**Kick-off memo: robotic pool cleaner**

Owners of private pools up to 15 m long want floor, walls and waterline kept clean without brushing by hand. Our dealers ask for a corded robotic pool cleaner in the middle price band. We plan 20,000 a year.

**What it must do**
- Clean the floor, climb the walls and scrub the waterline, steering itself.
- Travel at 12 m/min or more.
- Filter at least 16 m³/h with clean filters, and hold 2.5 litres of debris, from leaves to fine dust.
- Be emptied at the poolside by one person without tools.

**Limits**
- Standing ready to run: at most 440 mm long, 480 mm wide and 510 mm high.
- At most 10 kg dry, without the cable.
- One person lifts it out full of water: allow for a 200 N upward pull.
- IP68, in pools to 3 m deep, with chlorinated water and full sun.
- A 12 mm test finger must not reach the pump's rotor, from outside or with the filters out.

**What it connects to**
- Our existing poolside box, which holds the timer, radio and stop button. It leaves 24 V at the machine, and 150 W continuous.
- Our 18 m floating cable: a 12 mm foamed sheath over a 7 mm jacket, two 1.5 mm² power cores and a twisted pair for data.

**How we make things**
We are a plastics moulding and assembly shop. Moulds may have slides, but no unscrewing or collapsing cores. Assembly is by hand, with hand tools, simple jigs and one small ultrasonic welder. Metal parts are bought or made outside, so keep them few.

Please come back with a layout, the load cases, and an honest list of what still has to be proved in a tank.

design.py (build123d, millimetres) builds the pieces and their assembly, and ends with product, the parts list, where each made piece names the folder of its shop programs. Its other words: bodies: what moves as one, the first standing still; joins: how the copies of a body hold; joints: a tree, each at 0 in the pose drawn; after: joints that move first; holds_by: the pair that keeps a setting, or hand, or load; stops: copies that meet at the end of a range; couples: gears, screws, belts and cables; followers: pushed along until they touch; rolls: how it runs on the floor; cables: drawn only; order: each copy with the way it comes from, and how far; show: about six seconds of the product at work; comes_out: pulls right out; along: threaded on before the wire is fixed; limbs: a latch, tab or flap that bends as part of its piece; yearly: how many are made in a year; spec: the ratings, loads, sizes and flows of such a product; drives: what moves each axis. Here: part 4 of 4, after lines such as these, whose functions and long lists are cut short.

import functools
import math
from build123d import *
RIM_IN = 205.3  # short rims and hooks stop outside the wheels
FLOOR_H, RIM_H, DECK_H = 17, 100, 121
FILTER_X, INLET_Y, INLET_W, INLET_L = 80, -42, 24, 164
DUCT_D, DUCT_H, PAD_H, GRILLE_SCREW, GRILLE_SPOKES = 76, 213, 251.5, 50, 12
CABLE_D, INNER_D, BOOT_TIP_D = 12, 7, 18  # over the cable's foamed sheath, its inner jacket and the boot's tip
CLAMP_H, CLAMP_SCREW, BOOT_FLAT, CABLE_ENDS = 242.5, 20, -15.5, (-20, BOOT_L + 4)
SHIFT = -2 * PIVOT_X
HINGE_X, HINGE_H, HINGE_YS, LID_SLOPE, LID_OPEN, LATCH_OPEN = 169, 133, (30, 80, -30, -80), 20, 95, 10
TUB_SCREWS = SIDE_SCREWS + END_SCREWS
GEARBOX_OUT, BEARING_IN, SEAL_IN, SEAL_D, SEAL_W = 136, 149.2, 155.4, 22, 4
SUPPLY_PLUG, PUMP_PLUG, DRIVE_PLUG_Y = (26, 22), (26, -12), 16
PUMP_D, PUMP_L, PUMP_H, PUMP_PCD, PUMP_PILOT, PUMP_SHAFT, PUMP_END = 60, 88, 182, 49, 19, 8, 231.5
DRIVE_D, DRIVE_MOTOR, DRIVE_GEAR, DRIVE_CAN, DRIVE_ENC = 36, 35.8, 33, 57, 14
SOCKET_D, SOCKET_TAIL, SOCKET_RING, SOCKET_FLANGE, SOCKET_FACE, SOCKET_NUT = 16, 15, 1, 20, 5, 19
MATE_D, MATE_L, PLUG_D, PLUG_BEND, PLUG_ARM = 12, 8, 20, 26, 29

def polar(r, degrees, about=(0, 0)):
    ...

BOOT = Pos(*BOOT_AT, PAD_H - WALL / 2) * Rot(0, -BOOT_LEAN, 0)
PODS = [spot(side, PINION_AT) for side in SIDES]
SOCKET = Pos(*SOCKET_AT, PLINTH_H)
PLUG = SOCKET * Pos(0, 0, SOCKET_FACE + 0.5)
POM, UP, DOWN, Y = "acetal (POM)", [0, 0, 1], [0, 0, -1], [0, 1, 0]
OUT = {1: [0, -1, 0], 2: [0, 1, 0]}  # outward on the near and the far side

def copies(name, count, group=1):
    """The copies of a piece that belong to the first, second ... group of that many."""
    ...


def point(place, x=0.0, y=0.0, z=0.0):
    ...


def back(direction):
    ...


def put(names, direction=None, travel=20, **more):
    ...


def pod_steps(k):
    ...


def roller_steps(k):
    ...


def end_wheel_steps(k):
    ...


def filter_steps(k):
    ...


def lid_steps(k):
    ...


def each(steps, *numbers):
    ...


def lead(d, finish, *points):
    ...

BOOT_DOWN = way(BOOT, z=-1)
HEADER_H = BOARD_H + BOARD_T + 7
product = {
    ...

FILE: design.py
    # Rails: 24 V (27 V at the poolside box), 7 A and 10 A peak, through the floating cable, plug and socket to J1 and the fuse F1; the suppressor D2 clamps braking energy and surges;
    #   5 V, 60 mA, from U5 (72 V input) for the gate driver U7; 3.3 V, 50 mA, from U6 for the controller U1, the gyroscope U2, the transceiver U8, the amplifier U9 and both encoders.
    # Commands and status: RS-485 on the cable's twisted pair, to U8, which bears the drop in the minus core and a short to the supply.
    # Near and far gear motor, 1 A rated and 1.9 A peak: H-bridges U3 and U4; six-core leads from J3 and J4 also carry the encoders.
    # Pump motor, 4.2 A rated and 6 A peak: switch Q1 with freewheel diode; U9 reads its 20 milliohm shunt with a gain of 20, 2.4 V at 6 A; two cores from J2.
    # The stop button is on the poolside box, and cuts the 24 V rail. The box, and the 18 m of cable beyond the boot, are left out.
    "cables": [
        lead(INNER_D, "grey rubber", (point(BOOT, z=CABLE_ENDS[0]), BOOT_DOWN), ((22.5, 97, 181.5), (-0.16, -0.47, -1)), (point(PLUG, 0, PLUG_ARM, PLUG_BEND), back(Y))),
        # The tower's leads lie in loops, long enough to be plugged in with the tower held 80 mm up.
        *[lead(2, finish, (point(SOCKET, *polar(3, a), -SOCKET_TAIL - 4), DOWN), ((4, 46 + 2.2 * k, 106), (-1, 0, 0)), ((-18, 46 + 2.2 * k, 106), (-1, 0, 0)), ((-28 - k, 34 + k, 96 - 2 * k), (0, -0.8, -0.6)),
               ((-16, 21 + 2.2 * k, 88), (1, 0, 0)), ((14, 21 + 2.2 * k, 88), (1, 0, 0)), ((SUPPLY_PLUG[0], SUPPLY_PLUG[1] + 4 * k, HEADER_H + 3), DOWN))
          for k, a, finish in ((-1.5, -90, "red rubber"), (-0.5, 180, "black rubber"), (0.5, 0, "white rubber"), (1.5, 90, "blue rubber"))],
        *[lead(2, finish, ((20, 5 * s, PUMP_H - PUMP_L - 4), DOWN), ((6, 7 + 1.2 * s, 81), (-1, 0, 0)), ((-20, 7 + 1.2 * s, 81), (-1, 0, 0)), ((-29 - 1.2 * s, -2, 82), back(Y)),
               ((-20, -11 - 1.2 * s, 84), (1, 0, 0)), ((16, -11 - 1.2 * s, 84), (1, 0, 0)), ((PUMP_PLUG[0], PUMP_PLUG[1] - 2 * s, HEADER_H + 3), DOWN)) for s, finish in ((-1, "red rubber"), (1, "black rubber"))],
        *[lead(3, "grey rubber", (point(place, z=GEARBOX_OUT - DRIVE_GEAR - DRIVE_CAN - DRIVE_ENC - 3), back(OUT[k])), ((0, OUT[k][1] * DRIVE_PLUG_Y, HEADER_H), DOWN)) for k, place in enumerate(PODS, 1)],
    ],
    "order": [
        put("Chassis-1"),
        put(copies("Intake nozzle", 2), DOWN, 40), put(copies("Nozzle screw", 4), DOWN), put(copies("Drain flap", 2), DOWN),
        *[put(f"Brush journal-{k}", path=[[0, -12 * OUT[k][1], 0], [0, 0, -40]]) for k in (1, 2)],
        put("Brush-1", DOWN, 60), put("Brush shaft-1", OUT[1], 345),
        {"group": "motor block", "steps": [
            put("Motor housing-1"), put("Control board-1", UP, 70), put(copies("Board screw", 4), UP, 70),
            *each(pod_steps, 1, 2), put("Housing ring-1", UP),  # the pods' leads are plugged in while the housing is open
            {"group": "tower", "steps": [
                put("Pump tower-1"), put(["Supply socket-1", "Socket seal-1"], UP, 80), put("Socket nut-1", DOWN, 30),
                {"group": "pump", "steps": [
                    put(["Pump motor-1", "Pump rotor-1"]), put("Pump cap-1", UP, 55), put(copies("Pump screw", 4), UP),
                    put(["Pump bearing outer-1", "Pump bearing inner-1"], UP, 50), put("Pump seal-1", UP, 45), put("Pump seal-2", UP, 35), put("Neck ring-1", UP, 50)]},
                put("@pump", DOWN, 125), put("Neck nut-1", UP, 45)]},
            put("@tower", UP, 80), put(copies("Tower screw", len(TUB_SCREWS)), UP)]},
        put("@motor block", UP, 90),
        *each(roller_steps, 1, 2, 3, 4), put(copies("Roller axle", 2), OUT[1], 2 * RIM_IN),
        *each(lambda k: [put(f"Pod bearer-{k}", OUT[k], 55), put(f"Bearer screw-{k}", OUT[k]), put(f"Pinion-{k}", OUT[k]), put(f"Pinion washer-{k}", OUT[k]), put(f"Pinion screw-{k}", OUT[k])], 1, 2),
        put(["Large gear-1", "Large gear-3"], OUT[1]), put("Large gear-2", OUT[2]), put("Brush gear-1", OUT[1]),
        *each(lambda k: [put(f"Brush washer-{k}", OUT[k]), put(f"Brush screw-{k}", OUT[k])], 1, 2),
        put(["Idler gear-1", "Brush idler-1"], OUT[1], 55), put(["Idler gear-3", "Brush idler-2"], OUT[1]), put("Idler gear-2", OUT[2], 55), put("Idler gear-4", OUT[2]),
        put(["Idler washer-1", "Idler washer-3", "Idler washer-4", "Gear keeper-1", "Gear keeper left-1"], OUT[1]), put(["Idler screw-1", "Idler screw-3", "Idler screw-4", "Keeper screw-1", "Keeper screw-3"], OUT[1]),
        put(["Idler washer-2", "Gear keeper-2"], OUT[2]), put(["Idler screw-2", "Keeper screw-2"], OUT[2]),
        *each(end_wheel_steps, 1, 2, 3, 4),
        *each(lambda k: [put(copies("Track wheel", 4, k), OUT[k], 45), put(f"Track-{k}", in_place="wound")], 1, 2),  # endless, and stretched over a flange
        put("Body shell-1", UP, 140), put(copies("Shell screw", 8), UP),
        *each(lambda k: [put(f"Side plate-{k}", OUT[k], 40), put(copies("Plate screw", 2, k) + copies("Top screw", 2, k) + copies("Axle screw", 2, k), OUT[k], 45), put([f"End cap right-{k}", f"End cap left-{k}"], OUT[k])], 1, 2),
        {"group": "bridge", "steps": [
            put("Top bridge-1"), {"group": "cable", "steps": [put("Supply cable-1"), put("Cable boot-1", BOOT_DOWN, 70)]}, put("@cable", BOOT_DOWN, 70),
            put("Cable clamp-1", BOOT_DOWN, 35), put(copies("Clamp screw", 2), UP),
            *each(lambda k: [put(f"Handle slider-{k}", back(OUT[k]), 25), put(f"Slot guide-{k}", back(OUT[k])), put(copies("Cover screw", 2, k), OUT[k])], 1, 2)]},
        put("@bridge", UP, 110), put(copies("Bridge screw", 4), UP), put("Supply plug-1", path=[[0, 0, 8], [70, 0, 0], [0, 0, 120]]),
        put("Propeller-1", UP, 55), put("Propeller screw-1", UP, 40), put("Outlet grille-1", UP), put(copies("Grille screw", 2), UP),
        *[put(f"Side cover-{k}", OUT[k], 40) for k in (1, 2)],
        put(copies("Body float", 2), UP, 90), put(copies("Float washer", 4), UP, 80), put(copies("Float screw", 4), UP, 90),
        *each(filter_steps, 1, 2), *each(lid_steps, 1, 2),
        put("Handle arm-1", OUT[1], 40), put("Handle grip-1", OUT[2]), put("Handle arm-2", OUT[2], 40),
        *each(lambda k: [put([f"Pivot ring-{k}", *copies("Grip screw", 2, k)], OUT[k]), put(f"Pivot detent-{k}", OUT[k]), put(f"Pivot washer-{k}", OUT[k]), put([f"Pivot screw-{k}", f"Handle float-{k}"], OUT[k], 85),
                         put(f"Handle cover-{k}", OUT[k], 80), put(copies("Head screw", 2, k), OUT[k], 90), put(f"Arm screw-{k}", back(OUT[k]), 30)], 1, 2),
    ],
    "show": [
        {"move": {"pump": 720, "front flap": 45, "rear flap": 45}, "seconds": 0.6},
        {"move": {"near drive": 720, "far drive": 720, "pump": 3600, "handle tilt": -25}, "seconds": 2, "steady": True},
        {"move": {"near drive": 0, "far drive": 0, "pump": 6480, "handle tilt": 25}, "seconds": 2, "steady": True},
        {"move": {"front flap": 0, "rear flap": 0, "handle tilt": 0, "handle shift": SHIFT / 2, "front latch": LATCH_OPEN, "rear latch": LATCH_OPEN}, "seconds": 0.6},
        {"move": {"front lid": LID_OPEN, "rear lid": LID_OPEN}, "seconds": 0.8},
        {"move": {"front filter": 130, "rear filter": 130}, "seconds": 0.8},
    ],
    "spec": {"grams": 9000, "size": [391, 430, None], "volts": 24, "watts": 150, "ip": 68,
             "loads": [{"on": "Handle grip-1", "newtons": 200, "way": UP}],  # lifted out full of water
             "flows": [{"of": "water", "bar": 0.1, "in": [FILTER_X, INLET_Y, FLOOR_H], "out": [*polar(21.5, 15), PAD_H], "open": {"front flap": 45}}]},
}
